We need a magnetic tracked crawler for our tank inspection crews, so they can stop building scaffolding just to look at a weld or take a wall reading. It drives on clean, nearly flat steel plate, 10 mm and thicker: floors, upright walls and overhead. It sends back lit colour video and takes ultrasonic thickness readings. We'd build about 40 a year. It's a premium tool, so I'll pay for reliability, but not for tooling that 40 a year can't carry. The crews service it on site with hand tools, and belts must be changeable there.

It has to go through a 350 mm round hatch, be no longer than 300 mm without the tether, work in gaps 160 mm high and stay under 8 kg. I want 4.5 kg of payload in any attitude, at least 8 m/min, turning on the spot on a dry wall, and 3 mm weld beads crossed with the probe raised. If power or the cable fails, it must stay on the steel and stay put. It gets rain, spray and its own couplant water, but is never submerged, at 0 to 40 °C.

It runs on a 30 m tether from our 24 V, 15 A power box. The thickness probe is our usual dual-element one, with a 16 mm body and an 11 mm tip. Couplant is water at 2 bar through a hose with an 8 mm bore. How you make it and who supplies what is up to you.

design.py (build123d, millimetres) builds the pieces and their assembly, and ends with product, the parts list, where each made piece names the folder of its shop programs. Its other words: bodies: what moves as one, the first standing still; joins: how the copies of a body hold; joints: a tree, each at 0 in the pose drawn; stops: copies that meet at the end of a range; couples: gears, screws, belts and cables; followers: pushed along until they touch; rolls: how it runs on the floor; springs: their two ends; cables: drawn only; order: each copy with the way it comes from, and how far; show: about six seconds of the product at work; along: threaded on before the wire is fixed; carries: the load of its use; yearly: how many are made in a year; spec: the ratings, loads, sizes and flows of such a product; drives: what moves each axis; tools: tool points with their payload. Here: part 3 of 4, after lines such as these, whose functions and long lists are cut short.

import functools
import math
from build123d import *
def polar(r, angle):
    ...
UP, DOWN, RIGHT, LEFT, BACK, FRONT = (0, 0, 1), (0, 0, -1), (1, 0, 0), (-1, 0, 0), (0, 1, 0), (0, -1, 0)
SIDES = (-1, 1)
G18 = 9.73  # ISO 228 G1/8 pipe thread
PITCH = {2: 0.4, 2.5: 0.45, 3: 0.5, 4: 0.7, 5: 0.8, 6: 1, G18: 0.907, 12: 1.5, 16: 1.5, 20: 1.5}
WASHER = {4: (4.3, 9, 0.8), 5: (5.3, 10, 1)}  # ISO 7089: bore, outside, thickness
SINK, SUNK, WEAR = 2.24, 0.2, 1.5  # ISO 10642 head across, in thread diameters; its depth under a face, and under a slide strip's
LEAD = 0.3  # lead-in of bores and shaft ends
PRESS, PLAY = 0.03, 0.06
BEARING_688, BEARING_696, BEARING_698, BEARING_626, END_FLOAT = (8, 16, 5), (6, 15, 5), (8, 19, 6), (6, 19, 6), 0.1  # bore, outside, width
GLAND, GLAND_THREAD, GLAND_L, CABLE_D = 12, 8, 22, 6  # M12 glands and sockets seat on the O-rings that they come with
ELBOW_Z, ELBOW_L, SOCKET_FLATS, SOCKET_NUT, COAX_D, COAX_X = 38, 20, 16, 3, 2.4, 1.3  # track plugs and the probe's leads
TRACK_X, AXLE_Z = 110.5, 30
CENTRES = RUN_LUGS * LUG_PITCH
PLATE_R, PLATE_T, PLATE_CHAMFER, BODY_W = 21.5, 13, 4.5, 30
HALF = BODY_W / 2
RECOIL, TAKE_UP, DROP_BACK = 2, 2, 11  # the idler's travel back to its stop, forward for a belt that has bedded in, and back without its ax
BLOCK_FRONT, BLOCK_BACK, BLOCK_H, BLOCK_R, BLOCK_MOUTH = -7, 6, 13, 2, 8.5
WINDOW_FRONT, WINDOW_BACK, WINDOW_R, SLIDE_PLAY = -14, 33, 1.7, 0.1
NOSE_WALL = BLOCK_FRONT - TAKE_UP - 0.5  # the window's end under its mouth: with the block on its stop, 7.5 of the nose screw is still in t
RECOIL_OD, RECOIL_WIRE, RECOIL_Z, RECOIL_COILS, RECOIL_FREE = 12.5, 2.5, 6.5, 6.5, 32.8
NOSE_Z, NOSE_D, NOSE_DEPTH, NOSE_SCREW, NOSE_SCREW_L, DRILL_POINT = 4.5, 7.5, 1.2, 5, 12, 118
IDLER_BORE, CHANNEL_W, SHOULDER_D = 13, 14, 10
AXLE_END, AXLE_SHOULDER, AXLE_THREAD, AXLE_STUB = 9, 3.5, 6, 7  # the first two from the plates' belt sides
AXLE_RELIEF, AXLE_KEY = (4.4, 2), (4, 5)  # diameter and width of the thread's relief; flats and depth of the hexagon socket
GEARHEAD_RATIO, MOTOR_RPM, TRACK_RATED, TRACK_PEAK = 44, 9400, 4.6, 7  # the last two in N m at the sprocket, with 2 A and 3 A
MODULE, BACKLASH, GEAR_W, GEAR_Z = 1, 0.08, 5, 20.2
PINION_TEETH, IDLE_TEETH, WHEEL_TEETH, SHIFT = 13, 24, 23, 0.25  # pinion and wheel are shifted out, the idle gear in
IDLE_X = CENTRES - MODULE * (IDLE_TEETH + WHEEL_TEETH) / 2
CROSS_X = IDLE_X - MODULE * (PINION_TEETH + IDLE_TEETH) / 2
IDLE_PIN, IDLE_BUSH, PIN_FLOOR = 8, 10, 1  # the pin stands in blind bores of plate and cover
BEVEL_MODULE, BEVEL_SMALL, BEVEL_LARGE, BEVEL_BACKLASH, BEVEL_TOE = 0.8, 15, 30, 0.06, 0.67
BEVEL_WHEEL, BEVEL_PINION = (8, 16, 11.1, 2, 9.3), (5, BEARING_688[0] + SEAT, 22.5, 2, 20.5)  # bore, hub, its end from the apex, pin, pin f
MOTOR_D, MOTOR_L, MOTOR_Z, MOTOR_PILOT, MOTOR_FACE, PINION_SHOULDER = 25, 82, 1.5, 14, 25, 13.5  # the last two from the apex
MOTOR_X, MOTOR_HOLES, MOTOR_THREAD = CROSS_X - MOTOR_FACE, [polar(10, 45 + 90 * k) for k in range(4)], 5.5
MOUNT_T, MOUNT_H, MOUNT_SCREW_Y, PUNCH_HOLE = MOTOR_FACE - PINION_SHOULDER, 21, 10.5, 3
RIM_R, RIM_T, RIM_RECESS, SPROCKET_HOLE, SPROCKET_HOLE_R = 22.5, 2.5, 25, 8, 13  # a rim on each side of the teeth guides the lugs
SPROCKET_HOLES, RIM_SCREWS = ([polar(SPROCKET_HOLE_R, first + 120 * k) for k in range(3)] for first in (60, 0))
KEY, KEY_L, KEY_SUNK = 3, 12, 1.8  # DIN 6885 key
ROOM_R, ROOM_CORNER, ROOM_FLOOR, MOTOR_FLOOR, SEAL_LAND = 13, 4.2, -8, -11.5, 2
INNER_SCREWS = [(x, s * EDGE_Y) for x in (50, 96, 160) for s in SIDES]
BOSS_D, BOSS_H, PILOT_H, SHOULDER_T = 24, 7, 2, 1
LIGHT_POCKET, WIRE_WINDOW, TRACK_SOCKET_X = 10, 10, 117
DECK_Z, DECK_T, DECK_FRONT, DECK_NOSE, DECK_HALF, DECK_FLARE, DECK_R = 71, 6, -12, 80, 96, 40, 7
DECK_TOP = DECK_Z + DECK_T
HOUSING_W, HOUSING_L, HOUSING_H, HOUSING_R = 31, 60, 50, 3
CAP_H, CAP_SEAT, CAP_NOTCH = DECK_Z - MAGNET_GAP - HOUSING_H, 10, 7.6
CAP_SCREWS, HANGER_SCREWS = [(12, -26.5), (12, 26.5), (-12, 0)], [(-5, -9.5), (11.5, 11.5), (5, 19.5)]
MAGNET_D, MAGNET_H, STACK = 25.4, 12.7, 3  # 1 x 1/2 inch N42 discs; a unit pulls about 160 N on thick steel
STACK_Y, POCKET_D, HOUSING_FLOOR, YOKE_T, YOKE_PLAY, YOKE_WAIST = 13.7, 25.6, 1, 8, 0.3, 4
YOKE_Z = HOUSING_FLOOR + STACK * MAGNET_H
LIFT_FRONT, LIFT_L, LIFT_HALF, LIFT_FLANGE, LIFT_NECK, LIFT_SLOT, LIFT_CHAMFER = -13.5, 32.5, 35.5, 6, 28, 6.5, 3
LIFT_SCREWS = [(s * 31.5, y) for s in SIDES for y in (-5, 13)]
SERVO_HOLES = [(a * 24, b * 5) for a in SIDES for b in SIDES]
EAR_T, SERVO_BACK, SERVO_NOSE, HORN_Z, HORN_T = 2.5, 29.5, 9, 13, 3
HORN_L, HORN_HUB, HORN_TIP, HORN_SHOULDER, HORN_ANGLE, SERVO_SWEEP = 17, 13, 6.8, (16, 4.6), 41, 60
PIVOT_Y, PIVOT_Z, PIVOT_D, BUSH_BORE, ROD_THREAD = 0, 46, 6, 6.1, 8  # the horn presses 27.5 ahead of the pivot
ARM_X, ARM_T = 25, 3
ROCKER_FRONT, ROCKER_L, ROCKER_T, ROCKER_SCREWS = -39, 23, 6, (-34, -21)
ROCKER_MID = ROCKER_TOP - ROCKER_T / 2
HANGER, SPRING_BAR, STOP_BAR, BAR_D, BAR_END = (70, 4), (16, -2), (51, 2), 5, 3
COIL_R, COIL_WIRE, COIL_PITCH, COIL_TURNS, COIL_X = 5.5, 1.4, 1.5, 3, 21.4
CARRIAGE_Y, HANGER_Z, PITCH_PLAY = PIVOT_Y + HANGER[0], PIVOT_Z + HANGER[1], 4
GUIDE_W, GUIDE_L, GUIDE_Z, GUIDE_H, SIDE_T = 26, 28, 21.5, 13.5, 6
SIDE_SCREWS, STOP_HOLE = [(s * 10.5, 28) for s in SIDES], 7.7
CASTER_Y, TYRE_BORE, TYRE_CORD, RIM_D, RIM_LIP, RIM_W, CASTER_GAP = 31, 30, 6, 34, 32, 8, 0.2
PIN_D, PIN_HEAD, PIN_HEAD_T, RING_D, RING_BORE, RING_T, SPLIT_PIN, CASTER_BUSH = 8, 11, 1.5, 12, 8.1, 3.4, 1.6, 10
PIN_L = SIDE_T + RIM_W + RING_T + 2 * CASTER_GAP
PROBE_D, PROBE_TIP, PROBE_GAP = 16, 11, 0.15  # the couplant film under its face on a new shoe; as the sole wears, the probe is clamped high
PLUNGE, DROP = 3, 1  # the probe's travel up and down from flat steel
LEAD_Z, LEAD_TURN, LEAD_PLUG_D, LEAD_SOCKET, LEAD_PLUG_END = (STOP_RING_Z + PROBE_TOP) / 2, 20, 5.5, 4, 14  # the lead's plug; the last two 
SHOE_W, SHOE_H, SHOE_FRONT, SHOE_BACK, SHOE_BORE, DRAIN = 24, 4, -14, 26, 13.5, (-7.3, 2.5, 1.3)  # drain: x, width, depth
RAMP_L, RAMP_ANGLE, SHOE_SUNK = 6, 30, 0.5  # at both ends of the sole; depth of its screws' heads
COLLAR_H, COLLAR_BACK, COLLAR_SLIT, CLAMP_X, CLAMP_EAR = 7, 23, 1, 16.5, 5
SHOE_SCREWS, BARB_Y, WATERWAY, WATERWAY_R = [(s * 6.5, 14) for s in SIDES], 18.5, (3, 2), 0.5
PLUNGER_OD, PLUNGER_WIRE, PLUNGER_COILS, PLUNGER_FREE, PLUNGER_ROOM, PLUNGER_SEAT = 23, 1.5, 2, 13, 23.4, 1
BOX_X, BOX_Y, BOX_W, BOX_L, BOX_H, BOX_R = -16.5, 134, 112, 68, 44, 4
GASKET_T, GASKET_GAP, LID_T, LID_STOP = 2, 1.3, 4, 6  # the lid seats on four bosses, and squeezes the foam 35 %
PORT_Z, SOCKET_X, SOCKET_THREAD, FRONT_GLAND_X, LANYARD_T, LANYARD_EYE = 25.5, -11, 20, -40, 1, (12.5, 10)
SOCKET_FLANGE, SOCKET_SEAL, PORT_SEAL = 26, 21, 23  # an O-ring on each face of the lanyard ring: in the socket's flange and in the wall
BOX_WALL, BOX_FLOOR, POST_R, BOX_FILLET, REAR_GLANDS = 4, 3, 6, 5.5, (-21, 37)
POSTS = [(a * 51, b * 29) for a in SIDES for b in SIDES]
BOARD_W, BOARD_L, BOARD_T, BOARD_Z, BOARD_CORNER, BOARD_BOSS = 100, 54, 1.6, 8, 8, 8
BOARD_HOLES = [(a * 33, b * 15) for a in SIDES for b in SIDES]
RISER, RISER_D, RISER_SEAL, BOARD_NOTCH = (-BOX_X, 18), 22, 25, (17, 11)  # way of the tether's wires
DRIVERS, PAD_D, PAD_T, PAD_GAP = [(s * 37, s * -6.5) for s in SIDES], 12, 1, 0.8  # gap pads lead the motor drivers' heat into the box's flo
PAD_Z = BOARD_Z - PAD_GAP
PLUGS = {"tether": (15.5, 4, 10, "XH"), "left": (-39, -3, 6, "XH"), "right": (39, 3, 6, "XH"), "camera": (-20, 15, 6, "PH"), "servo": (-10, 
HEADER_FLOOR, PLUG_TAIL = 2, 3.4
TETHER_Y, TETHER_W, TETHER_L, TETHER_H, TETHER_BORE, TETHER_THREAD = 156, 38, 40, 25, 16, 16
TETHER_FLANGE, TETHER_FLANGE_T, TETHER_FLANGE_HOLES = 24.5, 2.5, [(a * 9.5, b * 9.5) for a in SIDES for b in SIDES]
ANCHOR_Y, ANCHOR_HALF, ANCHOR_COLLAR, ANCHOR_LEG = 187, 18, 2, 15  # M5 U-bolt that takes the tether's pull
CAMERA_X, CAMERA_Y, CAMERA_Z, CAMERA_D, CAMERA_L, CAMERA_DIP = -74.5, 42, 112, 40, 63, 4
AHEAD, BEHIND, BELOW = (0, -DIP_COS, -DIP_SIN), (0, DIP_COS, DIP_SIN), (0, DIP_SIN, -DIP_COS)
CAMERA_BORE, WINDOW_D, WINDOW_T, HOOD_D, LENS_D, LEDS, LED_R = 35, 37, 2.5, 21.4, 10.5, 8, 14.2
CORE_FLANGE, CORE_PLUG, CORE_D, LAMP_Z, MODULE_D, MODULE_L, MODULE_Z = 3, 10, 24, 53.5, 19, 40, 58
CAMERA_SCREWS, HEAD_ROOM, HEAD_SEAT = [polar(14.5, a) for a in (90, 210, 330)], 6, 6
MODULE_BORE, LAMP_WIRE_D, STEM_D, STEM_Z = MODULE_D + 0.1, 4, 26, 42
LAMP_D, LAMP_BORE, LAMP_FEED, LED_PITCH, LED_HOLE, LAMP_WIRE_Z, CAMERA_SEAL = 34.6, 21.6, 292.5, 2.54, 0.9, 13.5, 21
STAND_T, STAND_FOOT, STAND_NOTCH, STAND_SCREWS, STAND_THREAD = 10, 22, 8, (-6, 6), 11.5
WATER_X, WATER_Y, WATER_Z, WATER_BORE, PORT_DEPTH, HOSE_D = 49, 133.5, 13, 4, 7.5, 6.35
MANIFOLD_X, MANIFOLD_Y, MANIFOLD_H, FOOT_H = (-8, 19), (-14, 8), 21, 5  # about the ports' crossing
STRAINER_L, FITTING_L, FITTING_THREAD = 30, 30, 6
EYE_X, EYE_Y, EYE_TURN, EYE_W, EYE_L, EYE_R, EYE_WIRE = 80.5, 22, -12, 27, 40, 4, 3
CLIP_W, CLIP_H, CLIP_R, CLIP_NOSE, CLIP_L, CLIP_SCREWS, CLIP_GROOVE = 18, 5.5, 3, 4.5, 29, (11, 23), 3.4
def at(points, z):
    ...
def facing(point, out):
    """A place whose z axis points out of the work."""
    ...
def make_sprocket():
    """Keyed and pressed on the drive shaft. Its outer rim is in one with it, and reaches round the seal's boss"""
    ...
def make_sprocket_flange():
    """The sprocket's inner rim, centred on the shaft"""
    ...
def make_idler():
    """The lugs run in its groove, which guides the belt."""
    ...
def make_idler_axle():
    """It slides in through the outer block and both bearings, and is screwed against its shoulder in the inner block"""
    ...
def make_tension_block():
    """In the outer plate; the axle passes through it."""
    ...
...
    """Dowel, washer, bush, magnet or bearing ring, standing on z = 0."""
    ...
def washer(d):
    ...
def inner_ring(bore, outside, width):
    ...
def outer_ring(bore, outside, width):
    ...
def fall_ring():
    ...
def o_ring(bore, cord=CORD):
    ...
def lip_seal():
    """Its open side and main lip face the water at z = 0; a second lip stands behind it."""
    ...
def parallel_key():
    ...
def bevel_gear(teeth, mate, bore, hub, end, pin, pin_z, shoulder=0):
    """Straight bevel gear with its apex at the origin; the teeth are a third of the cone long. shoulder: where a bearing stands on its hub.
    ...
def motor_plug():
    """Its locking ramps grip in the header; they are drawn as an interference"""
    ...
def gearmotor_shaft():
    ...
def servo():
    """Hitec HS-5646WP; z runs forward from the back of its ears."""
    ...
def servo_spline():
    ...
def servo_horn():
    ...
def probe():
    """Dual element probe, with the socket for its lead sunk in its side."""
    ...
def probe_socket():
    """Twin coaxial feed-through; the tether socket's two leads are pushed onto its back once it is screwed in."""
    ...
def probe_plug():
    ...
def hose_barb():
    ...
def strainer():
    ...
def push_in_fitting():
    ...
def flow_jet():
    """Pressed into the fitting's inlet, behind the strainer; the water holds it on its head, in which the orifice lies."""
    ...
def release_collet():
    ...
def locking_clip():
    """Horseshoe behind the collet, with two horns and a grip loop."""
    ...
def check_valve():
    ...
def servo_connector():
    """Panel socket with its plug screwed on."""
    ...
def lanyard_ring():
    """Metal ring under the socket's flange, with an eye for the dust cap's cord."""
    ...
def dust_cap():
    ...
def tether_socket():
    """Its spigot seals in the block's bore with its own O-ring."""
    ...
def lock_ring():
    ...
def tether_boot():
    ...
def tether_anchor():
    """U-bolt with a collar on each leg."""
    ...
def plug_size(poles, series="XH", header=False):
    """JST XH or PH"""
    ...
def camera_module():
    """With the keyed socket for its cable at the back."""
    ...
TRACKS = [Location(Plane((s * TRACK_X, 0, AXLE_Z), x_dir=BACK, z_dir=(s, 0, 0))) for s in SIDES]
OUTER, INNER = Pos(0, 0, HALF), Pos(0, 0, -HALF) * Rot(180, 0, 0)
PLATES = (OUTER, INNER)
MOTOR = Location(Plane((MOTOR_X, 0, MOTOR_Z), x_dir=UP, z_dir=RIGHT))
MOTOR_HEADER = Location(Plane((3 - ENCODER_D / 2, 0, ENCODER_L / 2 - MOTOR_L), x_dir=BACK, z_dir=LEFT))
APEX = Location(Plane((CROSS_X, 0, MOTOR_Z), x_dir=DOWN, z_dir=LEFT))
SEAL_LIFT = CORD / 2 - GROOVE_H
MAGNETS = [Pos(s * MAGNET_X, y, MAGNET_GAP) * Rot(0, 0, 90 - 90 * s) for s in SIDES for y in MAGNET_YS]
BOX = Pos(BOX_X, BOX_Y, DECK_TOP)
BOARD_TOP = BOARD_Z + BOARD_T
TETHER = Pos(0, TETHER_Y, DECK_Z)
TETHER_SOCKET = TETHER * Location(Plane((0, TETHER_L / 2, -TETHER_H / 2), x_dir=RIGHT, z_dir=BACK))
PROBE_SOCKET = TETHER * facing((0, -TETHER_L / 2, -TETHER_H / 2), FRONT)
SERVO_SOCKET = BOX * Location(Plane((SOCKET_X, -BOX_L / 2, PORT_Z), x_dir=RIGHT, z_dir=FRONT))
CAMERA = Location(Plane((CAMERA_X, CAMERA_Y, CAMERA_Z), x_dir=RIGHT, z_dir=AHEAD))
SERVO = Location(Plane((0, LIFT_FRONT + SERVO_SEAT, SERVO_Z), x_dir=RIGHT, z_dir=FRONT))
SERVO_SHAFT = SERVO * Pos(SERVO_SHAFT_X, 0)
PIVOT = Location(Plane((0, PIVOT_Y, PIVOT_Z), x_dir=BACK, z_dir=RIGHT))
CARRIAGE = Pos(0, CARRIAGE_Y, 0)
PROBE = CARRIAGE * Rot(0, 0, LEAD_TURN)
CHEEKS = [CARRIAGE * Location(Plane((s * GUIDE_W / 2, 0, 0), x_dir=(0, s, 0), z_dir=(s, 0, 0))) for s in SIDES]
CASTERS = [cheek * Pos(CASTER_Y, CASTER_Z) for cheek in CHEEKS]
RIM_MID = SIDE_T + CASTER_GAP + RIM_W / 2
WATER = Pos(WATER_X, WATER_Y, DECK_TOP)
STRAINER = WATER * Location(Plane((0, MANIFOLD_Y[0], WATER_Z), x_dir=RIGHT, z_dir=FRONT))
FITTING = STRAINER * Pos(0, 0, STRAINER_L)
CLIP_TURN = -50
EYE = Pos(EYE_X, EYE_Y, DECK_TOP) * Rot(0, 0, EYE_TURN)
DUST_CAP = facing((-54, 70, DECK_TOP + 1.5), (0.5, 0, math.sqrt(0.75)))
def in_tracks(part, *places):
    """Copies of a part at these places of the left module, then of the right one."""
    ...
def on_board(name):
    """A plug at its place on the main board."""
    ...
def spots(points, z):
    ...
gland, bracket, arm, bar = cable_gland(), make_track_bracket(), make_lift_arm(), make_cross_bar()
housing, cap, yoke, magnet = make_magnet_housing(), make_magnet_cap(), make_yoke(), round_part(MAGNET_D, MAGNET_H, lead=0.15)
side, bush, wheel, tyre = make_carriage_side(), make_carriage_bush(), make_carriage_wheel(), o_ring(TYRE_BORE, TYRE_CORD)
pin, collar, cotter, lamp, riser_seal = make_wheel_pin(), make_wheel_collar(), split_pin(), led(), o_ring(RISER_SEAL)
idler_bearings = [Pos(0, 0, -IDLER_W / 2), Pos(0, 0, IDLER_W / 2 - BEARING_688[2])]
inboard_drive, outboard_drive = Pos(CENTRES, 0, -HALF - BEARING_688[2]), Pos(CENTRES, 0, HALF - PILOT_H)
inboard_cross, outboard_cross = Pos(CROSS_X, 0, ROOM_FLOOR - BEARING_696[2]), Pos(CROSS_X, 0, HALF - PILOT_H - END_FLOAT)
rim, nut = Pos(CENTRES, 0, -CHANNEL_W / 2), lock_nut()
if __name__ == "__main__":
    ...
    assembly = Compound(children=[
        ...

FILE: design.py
        *in_tracks(gearmotor_shaft(), MOTOR),  # Gearmotor shaft
        *in_tracks(motor_plug(), MOTOR * MOTOR_HEADER * Pos(0, 0, HEADER_FLOOR)),  # Motor plug
        *in_tracks(make_motor_mount(), MOTOR),  # Motor mount
        *in_tracks(cap_screw(2, 16), *[MOTOR * p for p in spots(MOTOR_HOLES, MOUNT_T)]),  # Motor screw
        *in_tracks(dome_screw(25, d=2.5), *[Pos(MOTOR_X + MOUNT_T / 2, s * MOUNT_SCREW_Y, ROOM_FLOOR + MOUNT_H) for s in SIDES]),  # Mount screw
        *in_tracks(bevel_gear(BEVEL_SMALL, BEVEL_LARGE, *BEVEL_PINION, PINION_SHOULDER), APEX),  # Bevel pinion
        *in_tracks(round_part(BEVEL_PINION[3], 8, lead=0.2), APEX * facing((-4, 0, BEVEL_PINION[4]), RIGHT)),  # Pinion pin
        *in_tracks(inner_ring(*BEARING_688), APEX * Pos(0, 0, PINION_SHOULDER)),  # Pinion bearing inner
        *in_tracks(outer_ring(*BEARING_688), APEX * Pos(0, 0, PINION_SHOULDER)),  # Pinion bearing outer
        *in_tracks(bevel_gear(BEVEL_LARGE, BEVEL_SMALL, *BEVEL_WHEEL), Pos(CROSS_X, 0, MOTOR_Z)),  # Bevel wheel
        *in_tracks(round_part(BEVEL_WHEEL[3], 16, lead=0.2), facing((CROSS_X - 8, 0, MOTOR_Z + BEVEL_WHEEL[4]), RIGHT)),  # Bevel pin
        *in_tracks(make_cross_shaft(), Pos(CROSS_X, 0)),  # Cross shaft
        *in_tracks(inner_ring(*BEARING_696), inboard_cross),  # Cross bearing inner
        *in_tracks(outer_ring(*BEARING_696), inboard_cross),  # Cross bearing outer
        *in_tracks(inner_ring(*BEARING_626), outboard_cross),  # Outboard cross bearing inner
        *in_tracks(outer_ring(*BEARING_626), outboard_cross),  # Outboard cross bearing outer
        *in_tracks(make_spur_pinion(), Pos(CROSS_X, 0, GEAR_Z) * Rot(0, 0, 180)),  # Spur pinion
        *in_tracks(make_idle_gear(), Pos(IDLE_X, 0, GEAR_Z)),  # Idle gear
        *in_tracks(round_part(IDLE_BUSH + PRESS, GEAR_W, IDLE_PIN + 0.03, LEAD), Pos(IDLE_X, 0, GEAR_Z)),  # Gear bush
        *in_tracks(make_gear_pin(), OUTER * Pos(IDLE_X, 0)),  # Gear pin
        *in_tracks(make_spur_wheel(), Pos(CENTRES, 0, GEAR_Z)),  # Spur wheel
        *in_tracks(make_drive_shaft(), Pos(CENTRES, 0)),  # Drive shaft
        *in_tracks(parallel_key(), Pos(CENTRES + SHOULDER_D / 2 - KEY_SUNK, 0)),  # Sprocket key
        *in_tracks(make_sprocket(), Pos(CENTRES, 0)),  # Sprocket
        *in_tracks(make_sprocket_flange(), rim),  # Sprocket flange
        *in_tracks(sunk_screw(3, 8), *[rim * facing(p, DOWN) for p in at(RIM_SCREWS, SUNK - RIM_T)]),  # Flange screw
        *in_tracks(inner_ring(*BEARING_688), inboard_drive),  # Drive bearing inner
        *in_tracks(outer_ring(*BEARING_688), inboard_drive),  # Drive bearing outer
        *in_tracks(inner_ring(*BEARING_698), outboard_drive),  # Outboard drive bearing inner
        *in_tracks(outer_ring(*BEARING_698), outboard_drive),  # Outboard drive bearing outer
        *in_tracks(lip_seal(), Pos(CENTRES, 0, HALF - BOSS_H)),  # Shaft seal

        *in_tracks(make_idler()),  # Idler
        *in_tracks(make_idler_axle()),  # Idler axle
        *in_tracks(inner_ring(*BEARING_688), *idler_bearings),  # Idler bearing inner
        *in_tracks(outer_ring(*BEARING_688), *idler_bearings),  # Idler bearing outer
        *in_tracks(make_tension_block(), OUTER),  # Tension block
        *in_tracks(make_threaded_block(), INNER),  # Threaded block

        *in_tracks(make_recoil_spring(), *[plate * facing((BLOCK_BACK, 0, RECOIL_Z), RIGHT) for plate in PLATES]),  # Recoil spring
        *in_tracks(set_screw(NOSE_SCREW, NOSE_SCREW_L), *[plate * facing((BLOCK_FRONT - TAKE_UP - NOSE_SCREW_L, 0, NOSE_Z), LEFT) for plate in PLATES]),  # Tension screw

        *[unit * housing for unit in MAGNETS],  # Magnet housing
        *[unit * Pos(0, s * STACK_Y, HOUSING_FLOOR + k * MAGNET_H) * magnet for unit in MAGNETS for k in range(STACK) for s in SIDES],  # Magnet
        *[unit * Pos(0, 0, YOKE_Z) * yoke for unit in MAGNETS],  # Yoke
        *[unit * Pos(0, 0, YOKE_Z + YOKE_T) * potting() for unit in MAGNETS],  # Potting
        *[unit * Pos(0, 0, HOUSING_H) * cap for unit in MAGNETS],  # Magnet cap
        *[unit * p * cap_screw(4, 20) for unit in MAGNETS for p in spots(CAP_SCREWS, HOUSING_H + CAP_SEAT)],  # Cap screw
        *[place * washer(4) for place in spots(HANGER_POINTS, DECK_TOP)],  # Hanger washer
        *[place * cap_screw(4, 16) for place in spots(HANGER_POINTS, DECK_TOP + WASHER[4][2])],  # Hanger screw

        BOX * make_box(),  # Box-1
        BOX * Pos(0, 0, BOX_H) * make_lid_gasket(),  # Lid gasket-1
        BOX * Pos(0, 0, BOX_H + GASKET_GAP) * make_lid(),  # Lid-1
        *[BOX * p * sunk_screw(3, 10) for p in spots(POSTS, BOX_H + GASKET_GAP + LID_T - SUNK)],  # Lid screw
        *[facing(p, DOWN) * sunk_screw(4, 16) for p in at(UNDER_POINTS, DECK_Z + SUNK)],  # Deck screw
        *[BOX * p * round_part(PAD_D, PAD_T) for p in spots(DRIVERS, PAD_Z)],  # Gap pad
        BOX * Pos(0, 0, BOARD_Z) * make_main_board(),  # Main board-1
        *[BOX * p * cap_screw(3, 6) for p in spots(BOARD_HOLES, BOARD_TOP)],  # Board screw
        *[on_board(hand) for hand in ("left", "right")],  # Board plug
        on_board("camera"),  # Camera plug-1
        on_board("tether"),  # Supply plug-1
        on_board("servo"),  # Servo plug-1
        *[BOX * facing((x, y * BOX_L / 2, PORT_Z), (0, y, 0)) * gland for x, y in [(FRONT_GLAND_X, -1)] + [(x, 1) for x in REAR_GLANDS]],  # Box gland
        SERVO_SOCKET * servo_connector(),  # Servo connector-1
        SERVO_SOCKET * lanyard_ring(),  # Lanyard ring-1
        SERVO_SOCKET * Pos(0, 0, SEAL_LIFT) * o_ring(PORT_SEAL),  # Port O-ring-1
        SERVO_SOCKET * Pos(0, 0, LANYARD_T - SEAL_LIFT) * o_ring(SOCKET_SEAL),  # Socket O-ring-1
        DUST_CAP * dust_cap(),  # Dust cap-1
        *[BOX * Pos(*RISER, z) * riser_seal for z in (-SEAL_LIFT, SEAL_LIFT - DECK_T)],  # Riser O-ring
        TETHER * make_tether_block(),  # Tether block-1
        *[facing(p, DOWN) * cap_screw(4, 30) for p in at(TETHER_POINTS, DECK_Z - TETHER_H)],  # Tether block screw
        PROBE_SOCKET * probe_socket(),  # Probe socket-1
        PROBE_SOCKET * probe_plug(),  # Probe plug-1
        TETHER_SOCKET * tether_socket(),  # Tether socket-1
        *[TETHER_SOCKET * p * cap_screw(3, 8) for p in spots(TETHER_FLANGE_HOLES, TETHER_FLANGE_T)],  # Socket screw
        TETHER_SOCKET * lock_ring(),  # Tether lock ring-1
        TETHER_SOCKET * tether_boot(),  # Tether boot-1
        Pos(0, ANCHOR_Y, DECK_TOP) * tether_anchor(),  # Tether anchor-1
        *[facing(p, DOWN) * washer(5) for p in at(ANCHOR_POINTS, DECK_Z)],  # Anchor washer
        *[facing(p, DOWN) * nut for p in at(ANCHOR_POINTS, DECK_Z - WASHER[5][2])],  # Anchor nut

        CAMERA * make_camera_stand(),  # Camera stand-1
        CAMERA * make_camera_core(),  # Camera core-1
        CAMERA * make_camera_housing(),  # Camera housing-1
        CAMERA * Pos(0, 0, CAMERA_L - WINDOW_T) * make_camera_window(),  # Camera window-1
        CAMERA * camera_module(),  # Camera module-1
        CAMERA * facing((0, -MODULE_D / 2 - 3, MODULE_Z - MODULE_L / 2), FRONT) * set_screw(3, 3),  # Module screw-1
        CAMERA * Pos(0, 0, LAMP_Z) * make_lamp_board(),  # Lamp board-1
        *[CAMERA * Pos(0, 0, LAMP_Z + BOARD_T) * place * lamp for place in LED_PLACES],  # LED
        CAMERA * Pos(0, 0, SEAL_LIFT) * o_ring(CAMERA_SEAL),  # Camera O-ring-1
        CAMERA * facing((0, -MODULE_BORE / 2, LAMP_WIRE_Z), FRONT) * round_part(LAMP_WIRE_D + 0.2, 3.5, 2.5),  # Wire bush-1
        CAMERA * facing((0, 0, -STAND_T), DOWN) * gland,  # Camera gland-1
        *[CAMERA * facing(p, DOWN) * cap_screw(3, 12) for p in at(CAMERA_SCREWS, -HEAD_SEAT)],  # Camera screw

        Pos(0, LIFT_FRONT, DECK_TOP) * make_lift_block(),  # Lift block-1
        *[place * cap_screw(3, 12) for place in spots(LIFT_SCREWS, DECK_TOP + LIFT_FLANGE)],  # Lift block screw
        SERVO * servo(),  # Servo-1
        *[SERVO * p * dome_screw(10, cross=True) for p in spots(SERVO_HOLES, EAR_T)],  # Servo screw
        SERVO_SHAFT * servo_spline(),  # Servo spline-1
        SERVO_SHAFT * Rot(0, 0, HORN_ANGLE - 90) * servo_horn(),  # Servo horn-1
        SERVO_SHAFT * Pos(0, 0, HORN_Z + HORN_T - 1) * dome_screw(6, cross=True),  # Horn screw-1
        PIVOT * Pos(0, 0, -35) * round_part(PIVOT_D, 70, lead=0.6),  # Pivot pin-1
        PIVOT * make_pivot_sleeve(),  # Pivot sleeve-1
        *[PIVOT * Pos(0, 0, z) * arm for z in (-ARM_X - ARM_T, ARM_X)],  # Lift arm
        Pos(0, PIVOT_Y, PIVOT_Z + ROCKER_MID) * make_rocker_plate(),  # Rocker plate-1
        *[PIVOT * Pos(*p) * bar for p in (SPRING_BAR, STOP_BAR)],  # Cross bar
        PIVOT * Pos(*HANGER) * make_hanger_rod(),  # Hanger rod-1
        *[PIVOT * facing((*p, s * (ARM_X + ARM_T)), (0, 0, s)) * dome_screw(10) for s in SIDES for p in [HANGER] + [(x, ROCKER_MID) for x in ROCKER_SCREWS]],  # Arm screw
        PIVOT * Pos(0, 0, -COIL_X) * make_left_lift_spring(),  # Left lift spring-1
        PIVOT * Pos(0, 0, COIL_X) * make_right_lift_spring(),  # Right lift spring-1

        CARRIAGE * Pos(0, 0, GUIDE_Z) * make_probe_guide(),  # Probe guide-1
        *[cheek * side for cheek in CHEEKS],  # Carriage side
        *[cheek * p * sunk_screw(3, 12) for cheek in CHEEKS for p in spots(SIDE_SCREWS, SIDE_T - SUNK)],  # Side screw
        *[cheek * Pos(0, HANGER_Z) * bush for cheek in CHEEKS],  # Carriage bush
        *[caster * pin for caster in CASTERS],  # Wheel pin
        *[caster * Pos(0, 0, RIM_MID) * wheel for caster in CASTERS],  # Carriage wheel
        *[caster * Pos(0, 0, RIM_MID) * tyre for caster in CASTERS],  # Tyre
        *[caster * Pos(0, 0, RIM_MID - RIM_W / 2) * round_part(CASTER_BUSH, RIM_W, PIN_D, LEAD) for caster in CASTERS],  # Wheel bush
        *[caster * Pos(0, 0, PIN_L - RING_T / 2) * collar for caster in CASTERS],  # Wheel collar
        *[caster * Pos(0, 0, PIN_L - RING_T / 2) * Rot(0, turn, 0) * cotter for caster, turn in zip(CASTERS, (0, 90))],  # Split pin
        PROBE * probe(),  # Probe-1
        PROBE * make_stop_ring(),  # Stop ring-1
        PROBE * facing((0, (PROBE_D - 0.04) / 2 + 3, LEAD_Z), BACK) * set_screw(3, 3),  # Ring screw-1
        PROBE * facing((0, -LEAD_SOCKET, LEAD_Z), FRONT) * round_part(LEAD_PLUG_D, LEAD_PLUG_END - LEAD_SOCKET, lead=LEAD),  # Lead plug-1
        CARRIAGE * Pos(0, 0, SHOE_H + COLLAR_H) * make_probe_spring(),  # Probe spring-1
        CARRIAGE * Pos(0, 0, SHOE_H) * make_probe_collar(),  # Probe collar-1
        CARRIAGE * facing((CLAMP_X, -CLAMP_EAR, SHOE_H + COLLAR_H / 2), FRONT) * cap_screw(4, 10),  # Clamp screw-1
        CARRIAGE * make_shoe(),  # Shoe-1
        *[CARRIAGE * facing(p, DOWN) * sunk_screw(3, 10) for p in at(SHOE_SCREWS, SHOE_SUNK)],  # Shoe screw
        CARRIAGE * Pos(0, BARB_Y, SHOE_H + COLLAR_H) * hose_barb(),  # Hose barb-1

        WATER * make_manifold(),  # Manifold-1
        *[place * cap_screw(3, 10) for place in spots(MANIFOLD_POINTS, DECK_TOP + FOOT_H)],  # Manifold screw
        WATER * facing((MANIFOLD_X[1], 0, WATER_Z), RIGHT) * check_valve(),  # Check valve-1
        STRAINER * strainer(),  # Strainer-1
        FITTING * Rot(0, 0, 10) * push_in_fitting(),  # Push-in fitting-1
        FITTING * Pos(0, 0, -FITTING_THREAD) * flow_jet(),  # Flow jet-1
        FITTING * release_collet(),  # Release collet-1
        FITTING * Rot(0, 0, CLIP_TURN) * locking_clip(),  # Locking clip-1
        EYE * Pos(0, 0, EYE_WIRE / 2) * fall_ring(),  # Fall ring-1
        EYE * make_ring_clip(),  # Ring clip-1
        *[place * washer(5) for place in spots(CLIP_POINTS, DECK_TOP + CLIP_H)],  # Clip washer
        *[place * cap_screw(5, 14) for place in spots(CLIP_POINTS, DECK_TOP + CLIP_H + WASHER[5][2])],  # Clip screw
    ])


# ---------------------------------------------------------------- the product
ALUMINIUM, STAINLESS, BRASS, ACETAL, GEAR_STEEL = "aluminium 6061-T6", "stainless steel 303", "brass C360", "acetal (POM)", "case-hardening steel 16MnCr5"
GEARMOTOR = "planetary gearmotor 25 mm, 24 V 40 W 2 A, 44:1, 1.41 N m at 214 rpm, with magnetic encoder"
SERVO_NAME = "Hitec HS-5646WP waterproof servo, 7.4 V 2.1 A, 1.26 N m"
TETHER_PLUG = "sealed 14-way hybrid tether plug 5 A a contact, moulded, with M16 lock ring"
PROBE_PLUG = "sealed twin coaxial connector, M12 feed-through with push-pull plug"
PROBE_NAME = "dual element ultrasonic thickness probe 5 MHz, 11 mm tip, with its plug-in lead"
TRACK_PLUG = "sealed 8-way M12 connector, 2 A a contact, rear-mounted socket with lock nut and angled plug"
PUSH_IN = "push-in fitting G1/8 for 1/4 inch tube"


def made(name, material, finish, *threads):
    return {name: {"folder": name.lower().replace(" ", "_"), "material": material, "finish": finish, **({"threads": list(threads)} if threads else {})}}


def standard(size, *names, finish="stainless steel"):
    return {name: {"bought": size, "finish": finish} for name in names}


def unit(name, bought, material, finish, grams, *threads):
    return {name: {"bought": bought, "material": material, "finish": finish, "grams": grams, **({"threads": list(threads)} if threads else {})}}


def bearing(name, bought, grams):
    return {**unit(f"{name} inner", bought, "stainless steel 420", "stainless steel", round(grams / 3, 1)),
            **unit(f"{name} outer", bought, "stainless steel 420", "stainless steel", round(2 * grams / 3, 1))}


def thread(d, z0, z1, male=True, x=0, y=0):
    return {"male": male, "d": d, "pitch": PITCH[d], "from": [x, y, z0], "to": [x, y, z1]}


pieces = {}
for entry in (
    *[made(name, ALUMINIUM, "aluminium") for name in (
        "Deck", "Track bracket", "Track body", "Outer plate", "Inner plate", "Gear cover", "Motor mount", "Sprocket", "Sprocket flange", "Idler", "Magnet housing",
        "Box", "Lid", "Tether block", "Camera core", "Lift block", "Lift arm", "Rocker plate", "Probe guide", "Carriage side", "Carriage wheel", "Probe collar", "Stop ring")],
    *[made(name, STAINLESS, "stainless steel") for name in ("Cross bar", "Hanger rod", "Wheel pin", "Wheel collar", "Ring clip")],
    made("Drive shaft", "stainless steel 420", "stainless steel"),  # quenched and tempered bar
    made("Shoe", "stainless steel 420", "blackened steel"),
    made("Idler axle", STAINLESS, "stainless steel", thread(AXLE_THREAD, -HALF - AXLE_SHOULDER - AXLE_RELIEF[1], -HALF - AXLE_SHOULDER - AXLE_STUB)),
    made("Threaded block", BRASS, "brass", thread(AXLE_THREAD, AXLE_SHOULDER, AXLE_SHOULDER + AXLE_STUB, False)),
    *[made(name, GEAR_STEEL, "blackened steel") for name in ("Spur pinion", "Idle gear", "Spur wheel")],
    *[made(name, BRASS, "brass") for name in ("Tension block", "Manifold")],
    *[made(name, ACETAL, "black plastic") for name in ("Pivot sleeve", "Carriage bush")],
    *[made(name, "alloy steel 42CrMo4", "blackened steel") for name in ("Cross shaft", "Gear pin")],
    made("Main board", "FR4", "green plastic"),
    made("Lamp board", "FR4", "#b9d648 plastic"),
    *[made(name, "stainless spring steel 301", "stainless steel") for name in ("Recoil spring", "Left lift spring", "Right lift spring")],
    made("Probe spring", "stainless steel 304", "#5a1a1e paint"),
    made("Magnet cap", ACETAL, "#2c2c2e plastic"),
    made("Camera stand", ALUMINIUM, "#35487f paint"),
    *[made(name, "acrylic", "#eadb7a clear") for name in ("Camera housing", "Camera window")],
    made("Yoke", "mild steel S235", "zinc steel"),
    made("Slide strip", "PTFE", "dark grey plastic"),  # the carbon-filled bearing grade
    made("Belt", "rubber CR", "black rubber"),  # the nylon facing of its lugs is left out
    made("Lid gasket", "foam", "black rubber"),  # closed-cell EPDM
    standard("ISO4762 M2x16", "Motor screw"),
    standard("ISO4762 M3x6", "Board screw"),
    standard("ISO4762 M3x8", "Socket screw"),
    standard("ISO4762 M3x10", "Outer plate screw", "Inner plate screw", "Manifold screw"),
    standard("ISO4762 M3x12", "Camera screw", "Lift block screw"),
    standard("ISO4762 M4x10", "Clamp screw"),
    standard("ISO4762 M4x16", "Hanger screw"),
    standard("ISO4762 M4x20", "Cap screw"),
    standard("ISO4762 M4x30", "Tether block screw"),
    standard("ISO4762 M5x14", "Clip screw"),
    standard("ISO4762 M5x35", "Bracket screw"),
    standard("ISO10642 M3x8", "Strip screw", "Flange screw"),
    standard("ISO10642 M3x10", "Lid screw", "Shoe screw"),
    standard("ISO10642 M3x12", "Side screw"),
    standard("ISO10642 M4x16", "Deck screw"),
    standard("ISO7380 M2.5x25", "Mount screw"),
    standard("ISO7380 M3x8", "Cover tip screw"),
    standard("ISO7380 M3x10", "Arm screw"),
    standard("ISO7380 M3x14", "Cover screw"),
    standard("ISO7045 M3x6", "Horn screw"),
    standard("ISO7045 M3x10", "Servo screw"),
    standard("ISO4026 M3x3", "Module screw", "Ring screw"),
    standard("ISO4026 M5x12", "Tension screw", finish="blackened steel"),
    standard("ISO7089 M4", "Hanger washer"),
    standard("ISO7089 M5", "Bracket washer", "Clip washer", "Anchor washer"),
    standard("ISO7040 M5", "Anchor nut"),
    standard("ISO2338 2x8", "Pinion pin"),
    standard("ISO2338 2x16", "Bevel pin"),
    standard("ISO2338 3x8", "Plate dowel"),
    standard("ISO2338 4x30", "Bracket dowel"),
    standard("ISO2338 6x70", "Pivot pin"),
    *[bearing(name, "ball bearing 688-2RS, 8 x 16 x 5, stainless, sealed", 3.8) for name in ("Idler bearing", "Drive bearing")],  # they run in the wet
    standard("BEARING 688", "Pinion bearing inner", "Pinion bearing outer"),
    standard("BEARING 698", "Outboard drive bearing inner", "Outboard drive bearing outer"),
    standard("BEARING 626", "Outboard cross bearing inner", "Outboard cross bearing outer"),
    standard("BEARING 696", "Cross bearing inner", "Cross bearing outer"),
    standard("ORING 21x1.5", "Camera O-ring", "Socket O-ring", finish="black rubber"),
    standard("ORING 23x1.5", "Port O-ring", finish="black rubber"),
    standard("ORING 25x1.5", "Riser O-ring", finish="black rubber"),
    standard("ORING 30x6", "Tyre", finish="black rubber"),
    standard("MAGNET 25.4x12.7", "Magnet", finish="chrome"),
    standard("GLAND M12", "Box gland", "Camera gland", finish="chrome"),
    unit("Probe socket", PROBE_PLUG, "brass", "chrome", 9, thread(GLAND, 0, -GLAND_THREAD)),
    unit("Probe plug", PROBE_PLUG, "brass", "chrome", 8),
    unit("Track socket", TRACK_PLUG, "brass", "chrome", 9, thread(GLAND, SOCKET_NUT + 2, LIGHT_POCKET - PLATE_T)),
    unit("Socket nut", TRACK_PLUG, "brass", "chrome", 2, thread(GLAND, SOCKET_NUT, 0, False)),
    unit("Track plug", TRACK_PLUG, "TPU", "black plastic", 12),
    unit("Motor plug", "JST XH 6-way plug, 3 A", "PA6", "white plastic", 0.5),
    unit("Tension band", "endless open-weave aramid band 23 x 0.8, 533 long, rubber-dipped", "fabric", "black rubber", 11),
    unit("Gear bush", "plain bush 8 x 10 x 5, PTFE-lined steel", "steel", "steel", 1),
    unit("Potting", "two-part epoxy potting compound", "resin", "black plastic", 2.5),
    unit("Fall ring", "welded lashing ring 24 x 37 x 3, stainless", "stainless steel 316", "stainless steel", 7),
    unit("LED", "white LED 4.8 mm straw hat, 3 V 20 mA", "PC", "white plastic", 0.15),
    unit("Wire bush", "rubber sleeve 4 x 2.5 x 3.5", "silicone", "black rubber", 0.03),
    unit("Motor room O-ring", "NBR O-ring 92 x 1.5", "rubber NBR", "black rubber", 0.7),
    unit("Gear room O-ring", "NBR O-ring 55 x 1.5", "rubber NBR", "black rubber", 0.4),
    unit("Shaft seal", "rotary twin-lip seal 12 x 19 x 5, NBR, stainless spring", "rubber NBR", "black rubber", 1.5),
    unit("Sprocket key", "parallel key DIN 6885 A 3 x 3 x 12", "stainless steel 304", "stainless steel", 0.8),
    unit("Gearmotor", GEARMOTOR, "steel", "steel", 200, *[thread(2, 0, -MOTOR_THREAD, False, round(x, 3), round(y, 3)) for x, y in MOTOR_HOLES]),
    unit("Gearmotor shaft", GEARMOTOR, "steel", "steel", 2),
    unit("Bevel pinion", "hardened bevel gear, module 0.8, 15 teeth, bore 5", "steel", "blackened steel", 4.5),
    unit("Bevel wheel", "hardened bevel gear, module 0.8, 30 teeth, bore 8", "steel", "blackened steel", 12),
    unit("Servo", SERVO_NAME, "PA6-GF30", "#2486d2 plastic", 58),
    unit("Servo spline", SERVO_NAME, "steel", "steel", 1.7, thread(3, HORN_Z + 1, HORN_Z - 5, False)),
    unit("Servo horn", "heavy-duty servo horn, 25 teeth", "PA6-GF30", "#2b2b2b plastic", 1),
    unit("Probe", PROBE_NAME, "stainless steel 304", "stainless steel", 28),
    unit("Lead plug", PROBE_NAME, "brass", "#4a2c22 plastic", 1),
    unit("Wheel bush", "plain bush 8 x 10 x 8, polymer", ACETAL, "grey plastic", 0.3),
    unit("Split pin", "split pin ISO 1234 1.6 x 20", "stainless steel 304", "stainless steel", 0.15),
    unit("Hose barb", "hose barb M5 for 4 mm bore", "brass", "brass", 2, thread(5, 0, -4)),
    unit("Check valve", "check valve G1/8 with 8 mm hose nipple, 10 bar", "brass", "brass", 26, thread(G18, 0, -6)),
    unit("Strainer", "in-line water strainer G1/8, 10 bar", ACETAL, "black plastic", 10, thread(G18, 0, -6), thread(G18, STRAINER_L, STRAINER_L - PORT_DEPTH, False)),
    unit("Push-in fitting", PUSH_IN, "brass", "brass", 22, thread(G18, 0, -FITTING_THREAD)),
    unit("Flow jet", "press-in flow restrictor for a 4 mm bore, orifice 0.5, 10 bar", "brass", "brass", 0.7),
    unit("Release collet", PUSH_IN, ACETAL, "#f06a1e plastic", 0.5),
    unit("Locking clip", "collet locking clip for 1/4 inch push-in fitting", ACETAL, "#e0402a plastic", 0.2),
    unit("Servo connector", "sealed circular connector 3-way 5 A, M20 panel socket with plug", "PA6", "black plastic", 22, thread(SOCKET_THREAD, LANYARD_T, -6)),
    unit("Lanyard ring", "lanyard washer for an M20 panel socket", "stainless steel 304", "stainless steel", 2.8),
    unit("Dust cap", "connector sealing cap on a lanyard", "rubber NBR", "black rubber", 2),
    unit("Tether socket", "sealed 14-way hybrid socket 5 A a contact, square flange, with leads", "stainless steel 316", "stainless steel", 28, thread(TETHER_THREAD, 20, 8)),
    unit("Tether lock ring", TETHER_PLUG, "brass", "brass", 30, thread(TETHER_THREAD, 20, 10, False)),
    unit("Tether boot", TETHER_PLUG, "TPU", "black plastic", 14),
    unit("Tether anchor", "U-bolt M5 with collars, 36 between centres, stainless", "stainless steel 316", "stainless steel", 15,
         *[thread(5, 0, -ANCHOR_LEG, x=s * ANCHOR_HALF) for s in SIDES]),
    unit("Board plug", "JST XH 6-way header and plug, 3 A", "PA6", "white plastic", 1),
    unit("Camera plug", "JST PH 6-way header and plug, 2 A", "PA6", "white plastic", 0.6),
    unit("Supply plug", "JST XH 10-way header and plug, 3 A a contact", "PA6", "white plastic", 1.6),
    unit("Gap pad", "thermal gap pad 12 dia x 1, 3 W/mK, insulating, self-adhesive", "silicone", "grey rubber", 0.3),
    unit("Servo plug", "JST XH 3-way header and plug, 3 A", "PA6", "white plastic", 0.6),
    unit("Camera module", "colour bullet camera 19 mm, 12 V 1 W, 420 lines, 3.6 mm lens", "aluminium", "#8d8a84 plastic", 22),
):
    pieces.update(entry)
for name in ("Left lift spring", "Right lift spring", "Split pin", "Locking clip"):
    pieces[name]["flexible"] = True


def copies(name, count, group=0):
    """Names of count copies of a piece; group picks the module or unit that they belong to."""
    return [f"{name}-{group * count + k + 1}" for k in range(count)]


def put(names, way=None, travel=30):
    step = {"put": [names] if isinstance(names, str) else names}
    return {**step, "from": list(way), "travel": travel} if way else step


def laid(name, how="wound"):
    return {"put": [name], "in_place": how}


def group(name, *steps):
    return {"group": name, "steps": list(steps)}


def point(place, *local):
    return [round(v, 2) for v in (place * Pos(*local)).position]


def hinge(name, on, place, axis=RIGHT, **more):
    return {"name": name, "type": "hinge", "on": on, "moves": name, "at": place, "axis": list(axis), **more}


def cable(d, finish, *through):
    """Points are on the chassis unless they name another body."""
    return {"d": d, "finish": finish, "through": [list(p) if isinstance(p[0], str) else ["chassis", list(p)] for p in through]}


def end(place, way, body="chassis"):
    return body, list(place), list(way)


bodies, joins, joints, stops, couples, springs, drives, cables, order = {"chassis": ["Deck-1"]}, [], [], [], [], [], [], [], []
TRACK_RATIO = GEARHEAD_RATIO * BEVEL_LARGE / BEVEL_SMALL * WHEEL_TEETH / PINION_TEETH

for k, (hand, s, track) in enumerate(zip(("left", "right"), SIDES, TRACKS)):
    one = lambda name: f"{name}-{k + 1}"
    some = lambda name, count: copies(name, count, k)
    outward, inward, top, under = (s, 0, 0), (-s, 0, 0), (0, 0, s), (0, 0, -s)
    blocks, screws, strips, dowels = [one("Tension block"), one("Threaded block")], some("Tension screw", 2), some("Slide strip", 2), some("Plate dowel", 4)
    recoil_springs, room_seals = some("Recoil spring", 2), some("Motor room O-ring", 2)
    idler_rings = [list(pair) for pair in zip(some("Idler bearing inner", 2), some("Idler bearing outer", 2))]
    rings = lambda name: [one(f"{name} bearing inner"), one(f"{name} bearing outer")]
    carrier, idler, sprocket, idle, cross, rotor = (f"{hand} {name}" for name in ("recoil", "idler", "track", "idle gear", "cross shaft", "motor shaft"))
    bodies[carrier] = [one("Idler axle"), *blocks, *some("Idler bearing inner", 2)]
    bodies[idler] = [one("Idler"), *some("Idler bearing outer", 2)]
    bodies[sprocket] = [*map(one, ("Drive shaft", "Sprocket", "Sprocket flange", "Sprocket key", "Spur wheel", "Drive bearing inner", "Outboard drive bearing inner")),
                        *some("Flange screw", 3)]
    bodies[idle] = [one("Idle gear"), one("Gear bush")]
    bodies[cross] = [*map(one, ("Cross shaft", "Bevel wheel", "Bevel pin", "Spur pinion", "Cross bearing inner", "Outboard cross bearing inner"))]
    bodies[rotor] = [*map(one, ("Gearmotor shaft", "Bevel pinion", "Pinion pin", "Pinion bearing inner"))]
    # One ring of each bearing is pressed, and the other slides.
    joins += [[a, b, "press"] for a, b in [
        *[(dowel, one("Track body")) for dowel in dowels], *[(dowel, one("Track bracket")) for dowel in some("Bracket dowel", 2)],
        *[(outer, one("Idler")) for _, outer in idler_rings],
        *[(one(a), one(b)) for a, b in (
            ("Drive bearing inner", "Drive shaft"), ("Outboard drive bearing outer", "Outer plate"), ("Cross bearing inner", "Cross shaft"),
            ("Outboard cross bearing inner", "Cross shaft"), ("Pinion bearing inner", "Bevel pinion"), ("Motor plug", "Gearmotor"),
            ("Sprocket", "Drive shaft"), ("Shaft seal", "Outer plate"), ("Gear pin", "Outer plate"), ("Gear bush", "Idle gear"),
            ("Bevel pin", "Cross shaft"), ("Bevel pin", "Bevel wheel"), ("Pinion pin", "Gearmotor shaft"), ("Pinion pin", "Bevel pinion"))]]]
    joins.append([one("Belt"), one("Tension band"), "overmould"])
    joints += [
        hinge(sprocket, "chassis", point(track, CENTRES, 0, 0)),
        {"name": carrier, "type": "slide", "on": "chassis", "moves": carrier, "at": point(track, 0, 0, 0), "axis": list(BACK), "range": [-TAKE_UP, RECOIL]},
        hinge(idler, carrier, point(track, 0, 0, 0)),
        hinge(idle, "chassis", point(track, IDLE_X, 0, GEAR_Z)),
        hinge(cross, "chassis", point(track, CROSS_X, 0, 0)),
        hinge(rotor, "chassis", point(track * MOTOR, 0, 0, 0), BACK)]
    stops += [{"joint": carrier, "at": -TAKE_UP, "between": [blocks[0], screws[0]]}, {"joint": carrier, "at": RECOIL, "between": [blocks[0], one("Outer plate")]}]
    couples += [
        {"follows": idler, "drive": sprocket, "between": [one("Idler"), one("Sprocket")], "belt": one("Belt")},
        {"follows": idle, "drive": sprocket, "ratio": -WHEEL_TEETH / IDLE_TEETH, "between": [one("Idle gear"), one("Spur wheel")]},
        {"follows": cross, "drive": idle, "ratio": -IDLE_TEETH / PINION_TEETH, "between": [one("Spur pinion"), one("Idle gear")]},
        {"follows": rotor, "drive": cross, "ratio": s * BEVEL_LARGE / BEVEL_SMALL, "between": [one("Bevel pinion"), one("Bevel wheel")]}]
    springs += [{"copy": copy, "from": ["chassis", point(track * plate, WINDOW_BACK, 0, RECOIL_Z)], "to": [carrier, point(track * plate, BLOCK_BACK, 0, RECOIL_Z)]}
                for copy, plate in zip(recoil_springs, PLATES)]
    drives.append({"joint": sprocket, "by": [one("Gearmotor"), one("Gearmotor shaft")], "rated": TRACK_RATED, "peak": TRACK_PEAK, "speed": round(6 * MOTOR_RPM / TRACK_RATIO)})
    # Block and spring go into a plate together, the spring held short in a bench clamp. The nose screw drives them back, and is eased once belt and axle are in.
    tensioner = lambda n, way: [{"put": [f"@{hand} tensioner {n + 1}"], "path": [[0, NOSE_WALL - BLOCK_FRONT, 0], [20 * v for v in way]]}, put(screws[n], FRONT)]
    order += [
        group(f"{hand} pinion", put(one("Bevel pinion")), put(rings("Pinion"), FRONT)),
        group(f"{hand} motor", put([one("Gearmotor"), one("Gearmotor shaft")]), put(one("Motor mount"), BACK), put(some("Motor screw", 4), BACK),
              put(f"@{hand} pinion", BACK), put(one("Pinion pin"), outward)),
        group(f"{hand} cross shaft", put(one("Cross shaft")), put(one("Bevel wheel"), outward), put(one("Bevel pin"), BACK),
              put(rings("Cross"), inward), put(rings("Outboard cross"), outward)),
        group(f"{hand} drive shaft", put(one("Drive shaft")), put(one("Sprocket key"), BACK), put(one("Sprocket"), inward, 40), put(one("Sprocket flange"), inward),
              put(some("Flange screw", 3), inward), put(rings("Drive"), inward)),
        group(f"{hand} idler", put(one("Idler")), put(idler_rings[0], inward), put(idler_rings[1], outward)),
        *[group(f"{hand} tensioner {n + 1}", put(blocks[n]), put(recoil_springs[n], BACK)) for n in range(2)],
        group(f"{hand} inner plate", put(one("Inner plate")), *tensioner(1, outward), put(one("Track socket"), outward), put(one("Socket nut"), inward)),
        group(f"{hand} outer plate", put(one("Outer plate")), put(rings("Outboard drive"), inward), put(one("Shaft seal"), inward), put(one("Gear pin"), outward),
              *tensioner(0, inward)),
        group(f"{hand} belt", put(one("Tension band")), laid(one("Belt"), "poured")),
        group(f"{hand} idle gear", put(one("Idle gear")), put(one("Gear bush"), outward)),
        group(f"{hand} bracket", put(one("Track bracket")), put(some("Bracket dowel", 2), UP)),
        group(f"{hand} track", put(one("Track body")), put(dowels[:2], outward), put(dowels[2:], inward),
              put(strips[0], top), put(some("Strip screw", 4)[:2], top), put(strips[1], under), put(some("Strip screw", 4)[2:], under),
              put(f"@{hand} motor", outward, 35), put(some("Mount screw", 2), outward, 35), put(one("Motor plug"), inward),
              put(room_seals[1], inward), put(f"@{hand} inner plate", inward), put(some("Inner plate screw", len(INNER_SCREWS)), inward),
              put(f"@{hand} cross shaft", outward, 35), put(f"@{hand} drive shaft", outward, 50), put(room_seals[0], outward),
              put(f"@{hand} outer plate", outward), put(some("Outer plate screw", 4), outward),
              put(one("Spur pinion"), outward), put(one("Spur wheel"), outward), put(f"@{hand} idle gear", outward),
              put(one("Gear room O-ring"), outward), put(one("Gear cover"), outward), put([*some("Cover screw", 4), one("Cover tip screw")], outward),
              put(f"@{hand} idler", FRONT, 50), laid(f"@{hand} belt"), put(one("Idler axle"), outward, 55), put(f"@{hand} bracket", UP))]

for k in range(len(MAGNETS)):
    discs = copies("Magnet", 2 * STACK, k)
    joins += [[disc, f"Magnet housing-{k + 1}", "glue"] for disc in discs] + [[f"Yoke-{k + 1}", discs[-1], "magnet"], [f"Potting-{k + 1}", f"Yoke-{k + 1}", "glue"]]
    order.append(group(f"magnet unit {k + 1}", put(f"Magnet housing-{k + 1}"), *[put(discs[2 * n:2 * n + 2], UP, 55) for n in range(STACK)],
                       put(f"Yoke-{k + 1}", UP), laid(f"Potting-{k + 1}", "poured"), put(f"Magnet cap-{k + 1}", UP), put(copies("Cap screw", 3, k), UP)))

# Probe lift: the horn presses the rocker plate down and so raises the carriage; the torsion springs lower it onto the steel.
bodies.update({
    "lift servo": ["Servo spline-1", "Servo horn-1", "Horn screw-1"],
    "lift arm": ["Rocker plate-1", "Pivot sleeve-1", "Hanger rod-1", *copies("Lift arm", 2), *copies("Cross bar", 2), *copies("Arm screw", 6)],
    "carriage": ["Probe guide-1", *copies("Side screw", 4), *[c for name in ("Carriage side", "Carriage bush", "Wheel pin", "Wheel collar", "Split pin") for c in copies(name, 2)]],
    "probe": ["Probe-1", "Stop ring-1", "Ring screw-1", "Lead plug-1", "Probe collar-1", "Clamp screw-1", "Shoe-1", "Hose barb-1", *copies("Shoe screw", 2)],
    "front caster": ["Carriage wheel-1", "Tyre-1", "Wheel bush-1"],
    "rear caster": ["Carriage wheel-2", "Tyre-2", "Wheel bush-2"],
    "fall ring": ["Fall ring-1"]})
joints += [
    hinge("lift servo", "chassis", point(SERVO_SHAFT, 0, 0, HORN_Z), BACK, range=[HORN_ANGLE - SERVO_SWEEP, HORN_ANGLE]),
    hinge("lift arm", "chassis", point(PIVOT, 0, 0, 0), range=[-13, 13]),
    hinge("carriage", "lift arm", point(PIVOT, *HANGER, 0), range=[-PITCH_PLAY, PITCH_PLAY], after={"lift servo": HORN_ANGLE}, holds_by="load"),
    {"name": "probe", "type": "slide", "on": "carriage", "moves": "probe", "at": point(CARRIAGE, 0, 0, GUIDE_Z), "axis": list(UP), "range": [-DROP, PLUNGE],
     "after": {"lift servo": HORN_ANGLE}, "holds_by": "load"},
    *[hinge(name, "carriage", point(caster, 0, 0, RIM_MID)) for name, caster in zip(("front caster", "rear caster"), CASTERS)],
    hinge("fall ring", "chassis", point(EYE, 0, 0, EYE_WIRE / 2), (*polar(1, EYE_TURN), 0), slack=True)]
stops += [*[{"joint": "carriage", "at": s * PITCH_PLAY, "between": ["Carriage side-1", "Cross bar-2"]} for s in SIDES],
          {"joint": "probe", "at": -DROP, "between": ["Stop ring-1", "Probe guide-1"]}, {"joint": "probe", "at": PLUNGE, "between": ["Probe-1", "Hanger rod-1"]}]
springs += [{"copy": "Probe spring-1", "from": ["carriage", point(CARRIAGE, 0, 0, GUIDE_Z + PLUNGER_SEAT)], "to": ["probe", point(CARRIAGE, 0, 0, SHOE_H + COLLAR_H)]},
            *[{"copy": name, "from": ["chassis", point(PIVOT * Pos(0, 0, s * COIL_X), *spring_path(s) @ 0)], "to": ["lift arm", point(PIVOT * Pos(0, 0, s * COIL_X), *spring_path(s) @ 1)]}
              for name, s in zip(("Left lift spring-1", "Right lift spring-1"), SIDES)]]
drives.append({"joint": "lift servo", "by": ["Servo-1", "Servo spline-1"], "rated": 0.4, "peak": 1.26, "speed": 300})
joins += [
    ["Servo horn-1", "Servo spline-1", "press"],  # a 25-tooth spline under the horn's screw, drawn round
    ["Pivot pin-1", "Lift block-1", "press"], ["Probe collar-1", "Probe-1", "clamp"], ["Flow jet-1", "Push-in fitting-1", "press"],
    *[[pad, "Box-1", "glue"] for pad in copies("Gap pad", 2)],
    *[["Pivot sleeve-1", arm, "press"] for arm in copies("Lift arm", 2)],
    *[[f"{a}-{n}", f"{b}-{n}", "press"] for n in (1, 2) for a, b in (("Carriage bush", "Carriage side"), ("Wheel pin", "Carriage side"), ("Wheel bush", "Carriage wheel"))],
    ["Camera housing-1", "Camera core-1", "glue"], ["Camera window-1", "Camera housing-1", "glue"],
    ["Lamp board-1", "Camera core-1", "glue"], ["Wire bush-1", "Camera core-1", "press"],
    *[[lamp, "Lamp board-1", "solder"] for lamp in copies("LED", LEDS)],
    *[[plug, "Main board-1", "solder"] for plug in [*copies("Board plug", 2), "Camera plug-1", "Supply plug-1", "Servo plug-1"]],
    ["Release collet-1", "Push-in fitting-1", "press"],  # it snaps into the fitting's body
    ["Locking clip-1", "Release collet-1", "clamp"]]

order += [
    group("lamp ring", put("Lamp board-1"), put(copies("LED", LEDS), AHEAD)),
    group("camera", put("Camera core-1"), put("Camera module-1", BEHIND, 65), put(["Module screw-1", "Wire bush-1"], BELOW), put("@lamp ring", AHEAD), put("Camera housing-1", AHEAD, 65),
          put("Camera window-1", AHEAD)),
    group("camera on stand", put("Camera stand-1"), put("Camera gland-1", BEHIND), put("Camera O-ring-1", AHEAD), put("@camera", AHEAD), put(copies("Camera screw", 3), BEHIND)),
    group("board", put("Main board-1"), put([*copies("Board plug", 2), "Camera plug-1", "Supply plug-1", "Servo plug-1"], UP)),
    group("servo socket", put("Servo connector-1"), put("Socket O-ring-1", BACK), put("Lanyard ring-1", BACK)),
    group("box", put("Box-1"), put(copies("Gap pad", 2), UP, 45), put("@board", UP, 45), put(copies("Board screw", 4), UP, 45), put("Port O-ring-1", FRONT), put("@servo socket", FRONT),
          put("Box gland-1", FRONT), put(["Box gland-2", "Box gland-3"], BACK), put("Riser O-ring-1", DOWN)),
    group("tether block", put("Tether block-1"), put("Probe socket-1", FRONT), put("Tether socket-1", BACK), put(copies("Socket screw", 4), BACK), put("Riser O-ring-2", UP)),
    *[group(f"wheel {n}", put(f"Carriage wheel-{n}"), put(f"Wheel bush-{n}", (s, 0, 0)), put(f"Tyre-{n}", (s, 0, 0))) for n, s in zip((1, 2), SIDES)],
    *[group(f"carriage side {n}", put(f"Carriage side-{n}"), put(f"Wheel pin-{n}", (-s, 0, 0)), put(f"Carriage bush-{n}", (s, 0, 0))) for n, s in zip((1, 2), SIDES)],
    group("shoe", put("Probe collar-1"), put("Shoe-1", DOWN), put(copies("Shoe screw", 2), DOWN), put("Hose barb-1", UP)),
    group("carriage", put("Probe guide-1"), put("Probe-1", DOWN, 40), put("Stop ring-1", UP), put("Lead plug-1", (*polar(1, LEAD_TURN - 90), 0)),
          put("Ring screw-1", (*polar(1, LEAD_TURN + 90), 0)), put("Probe spring-1", DOWN), put("@shoe", DOWN), put("Clamp screw-1", FRONT),
          *[step for n, s in zip((1, 2), SIDES) for step in (
              put(f"@carriage side {n}", (s, 0, 0)), put(copies("Side screw", 2, n - 1), (s, 0, 0)), put(f"@wheel {n}", (s, 0, 0)), put(f"Wheel collar-{n}", (s, 0, 0)),
              laid(f"Split pin-{n}", "opened"))]),
    group("lift arm", put("Lift arm-1"), put(["Rocker plate-1", "Hanger rod-1", *copies("Cross bar", 2)], RIGHT), put(copies("Arm screw", 3), LEFT),
          put("Left lift spring-1", RIGHT, 60), put("Pivot sleeve-1", RIGHT, 60), put("Right lift spring-1", RIGHT), put("@carriage", RIGHT, 70), put("Lift arm-2", RIGHT),
          put(copies("Arm screw", 3, 1), RIGHT)),
    group("lift", put("Lift block-1"), put(["Servo-1", "Servo spline-1"], FRONT, 40), put(copies("Servo screw", 4), FRONT), put("Servo horn-1", FRONT), put("Horn screw-1", FRONT),
          put("@lift arm", DOWN, 40), put("Pivot pin-1", RIGHT, 75)),
    group("fitting", put(["Push-in fitting-1", "Release collet-1"]), put("Flow jet-1", BACK)),
    group("water fittings", put("Manifold-1"), put("Check valve-1", RIGHT), put("Strainer-1", FRONT), put("@fitting", FRONT),
          put("Locking clip-1", (polar(1, CLIP_TURN)[0], 0, polar(1, CLIP_TURN)[1]))),
    put("Deck-1"), put("Tether anchor-1", UP), put(copies("Anchor washer", 2), DOWN), put(copies("Anchor nut", 2), DOWN),
    put("@box", UP), put("@camera on stand", UP), put(copies("Deck screw", 6), DOWN), put("@tether block", DOWN), put(copies("Tether block screw", 4), DOWN, 40),
    put("@lift", FRONT, 140), put(copies("Lift block screw", 4), UP), put("Probe plug-1", FRONT, 8), put(["Tether lock ring-1", "Tether boot-1"], BACK),
    put(["@left track", "@right track"], DOWN), put(copies("Bracket washer", 6), UP), put(copies("Bracket screw", 6), UP, 45),
    put("Track plug-1", RIGHT, 12), put("Track plug-2", LEFT, 12),
    put([f"@magnet unit {k + 1}" for k in range(len(MAGNETS))], DOWN, 75), put(copies("Hanger washer", 12), UP), put(copies("Hanger screw", 12), UP),
    put("Lid gasket-1", UP), put("Lid-1", UP), put(copies("Lid screw", 4), UP),
    put("@water fittings", UP), put(copies("Manifold screw", 2), UP), put("Fall ring-1", UP), put("Ring clip-1", UP), put(copies("Clip washer", 2), UP),
    put(copies("Clip screw", 2), UP), put("Dust cap-1", UP)]

# Supply rails
#   24 V 15 A  from the operator's power box, which makes up the tether's drop; its stop button cuts this rail.
#              It enters by three cores and contacts a pole of J1; fuse F1 (8 A) and clamp diode D1 guard it on the main board. It draws 4.3 A rated and 6.9 A at most.
#   24 V 0.5 A camera branch behind fuse F2, for the lamp ring and U5
#   7.4 V 3 A  step-down converter U4, for the lift servo
#   12 V 0.1 A regulator U5, for the camera
#   5 V 0.1 A  regulator U6 from 7.4 V, for controller U1, line driver U7 and both encoders
# Loads
#   left and right gearmotor, 2 A, limited to 3 A: drivers U2 and U3, relays K2 and K3, plugs J2 and J3, the eight-core track cables (two cores a motor pole),
#              which also bring the encoders' signals to U1. Each driver reports its current to U1, and loses 1.2 W rated and 2.7 W at the limit through its gap pad
#   hold relays K2 and K3, 24 V 8 mA: U1 keeps them in through Q2 only while commands arrive. At a stop, a blown fuse, a cut tether or a fault of either
#              driver they drop and short both motors, so that the laden crawler creeps down a wall at under 10 mm/s until its fall line takes it
#   lift servo, 2.1 A at stall: U4 and a pulse output of U1, plug J5, the black connector and the servo cable
#   camera and lamp ring, 24 V 40 mA: U5 and dimmer Q1, plug J4, the camera cable; the video pair goes on to the tether by J1
#   thickness probe: its twin coaxial lead is plugged into the tether block; the gauge stands by the operator
PORT, SPLICE = DECK_TOP + PORT_Z, (-1, 42, 71)
BOX_FRONT, BOX_BACK = BOX_Y - BOX_L / 2, BOX_Y + BOX_L / 2
track_end = lambda s: end((s * (TRACK_X - HALF - PLATE_T - ELBOW_Z), TRACK_SOCKET_X + ELBOW_L, AXLE_Z), FRONT)
plug_top = lambda name, x=0: end(point(BOX, PLUGS[name][0] + x, PLUGS[name][1], BOARD_TOP + plug_size(*PLUGS[name][2:])[2]), DOWN)
cables += [
    # left track: a loop over the deck's corner, past the camera stand, along the box and round the deck's rear edge
    cable(CABLE_D, "black rubber", end((BOX_X + FRONT_GLAND_X, BOX_FRONT + 2, PORT), FRONT), end((BOX_X + FRONT_GLAND_X, BOX_FRONT - GLAND_L, PORT), FRONT),
          (-49, 50.5, 98), (-51, 19, 92), (-68, 4, 84.5), (-86, 11, 81.5), (-93, 33, 80.5), (-90, 59, 80.5), (-85, 88, 82), (-80, 122, 85), (-78, 160, 87), (-70, 192, 86),
          (-58, 211, 72), (-48, 208, 46), (-44.5, 180, 31), track_end(-1)),
    # right track: round the deck's rear edge
    cable(CABLE_D, "black rubber", end((BOX_X + REAR_GLANDS[1], BOX_BACK - 2, PORT), BACK), end((BOX_X + REAR_GLANDS[1], BOX_BACK + GLAND_L, PORT), BACK),
          (25, 213, 92), (34, 217, 64), (42, 202, 39), (44.5, 174, 30.5), track_end(1)),
    # camera: over the lid
    cable(CABLE_D, "black rubber", end(point(CAMERA, 0, 0, MODULE_Z - MODULE_L - 4), BEHIND), end(point(CAMERA, 0, 0, -STAND_T - GLAND_L), BEHIND), (-76.5, 95, 123), (-74, 110, 134),
          (-68.5, 129.5, 138.5), (-65, 164.5, 138.5), (-61, 205, 136.5), (-45.5, 211.5, 114.5), end((BOX_X + REAR_GLANDS[0], BOX_BACK + GLAND_L, PORT), FRONT), end((BOX_X + REAR_GLANDS[0], BOX_BACK - 2, PORT), FRONT)),
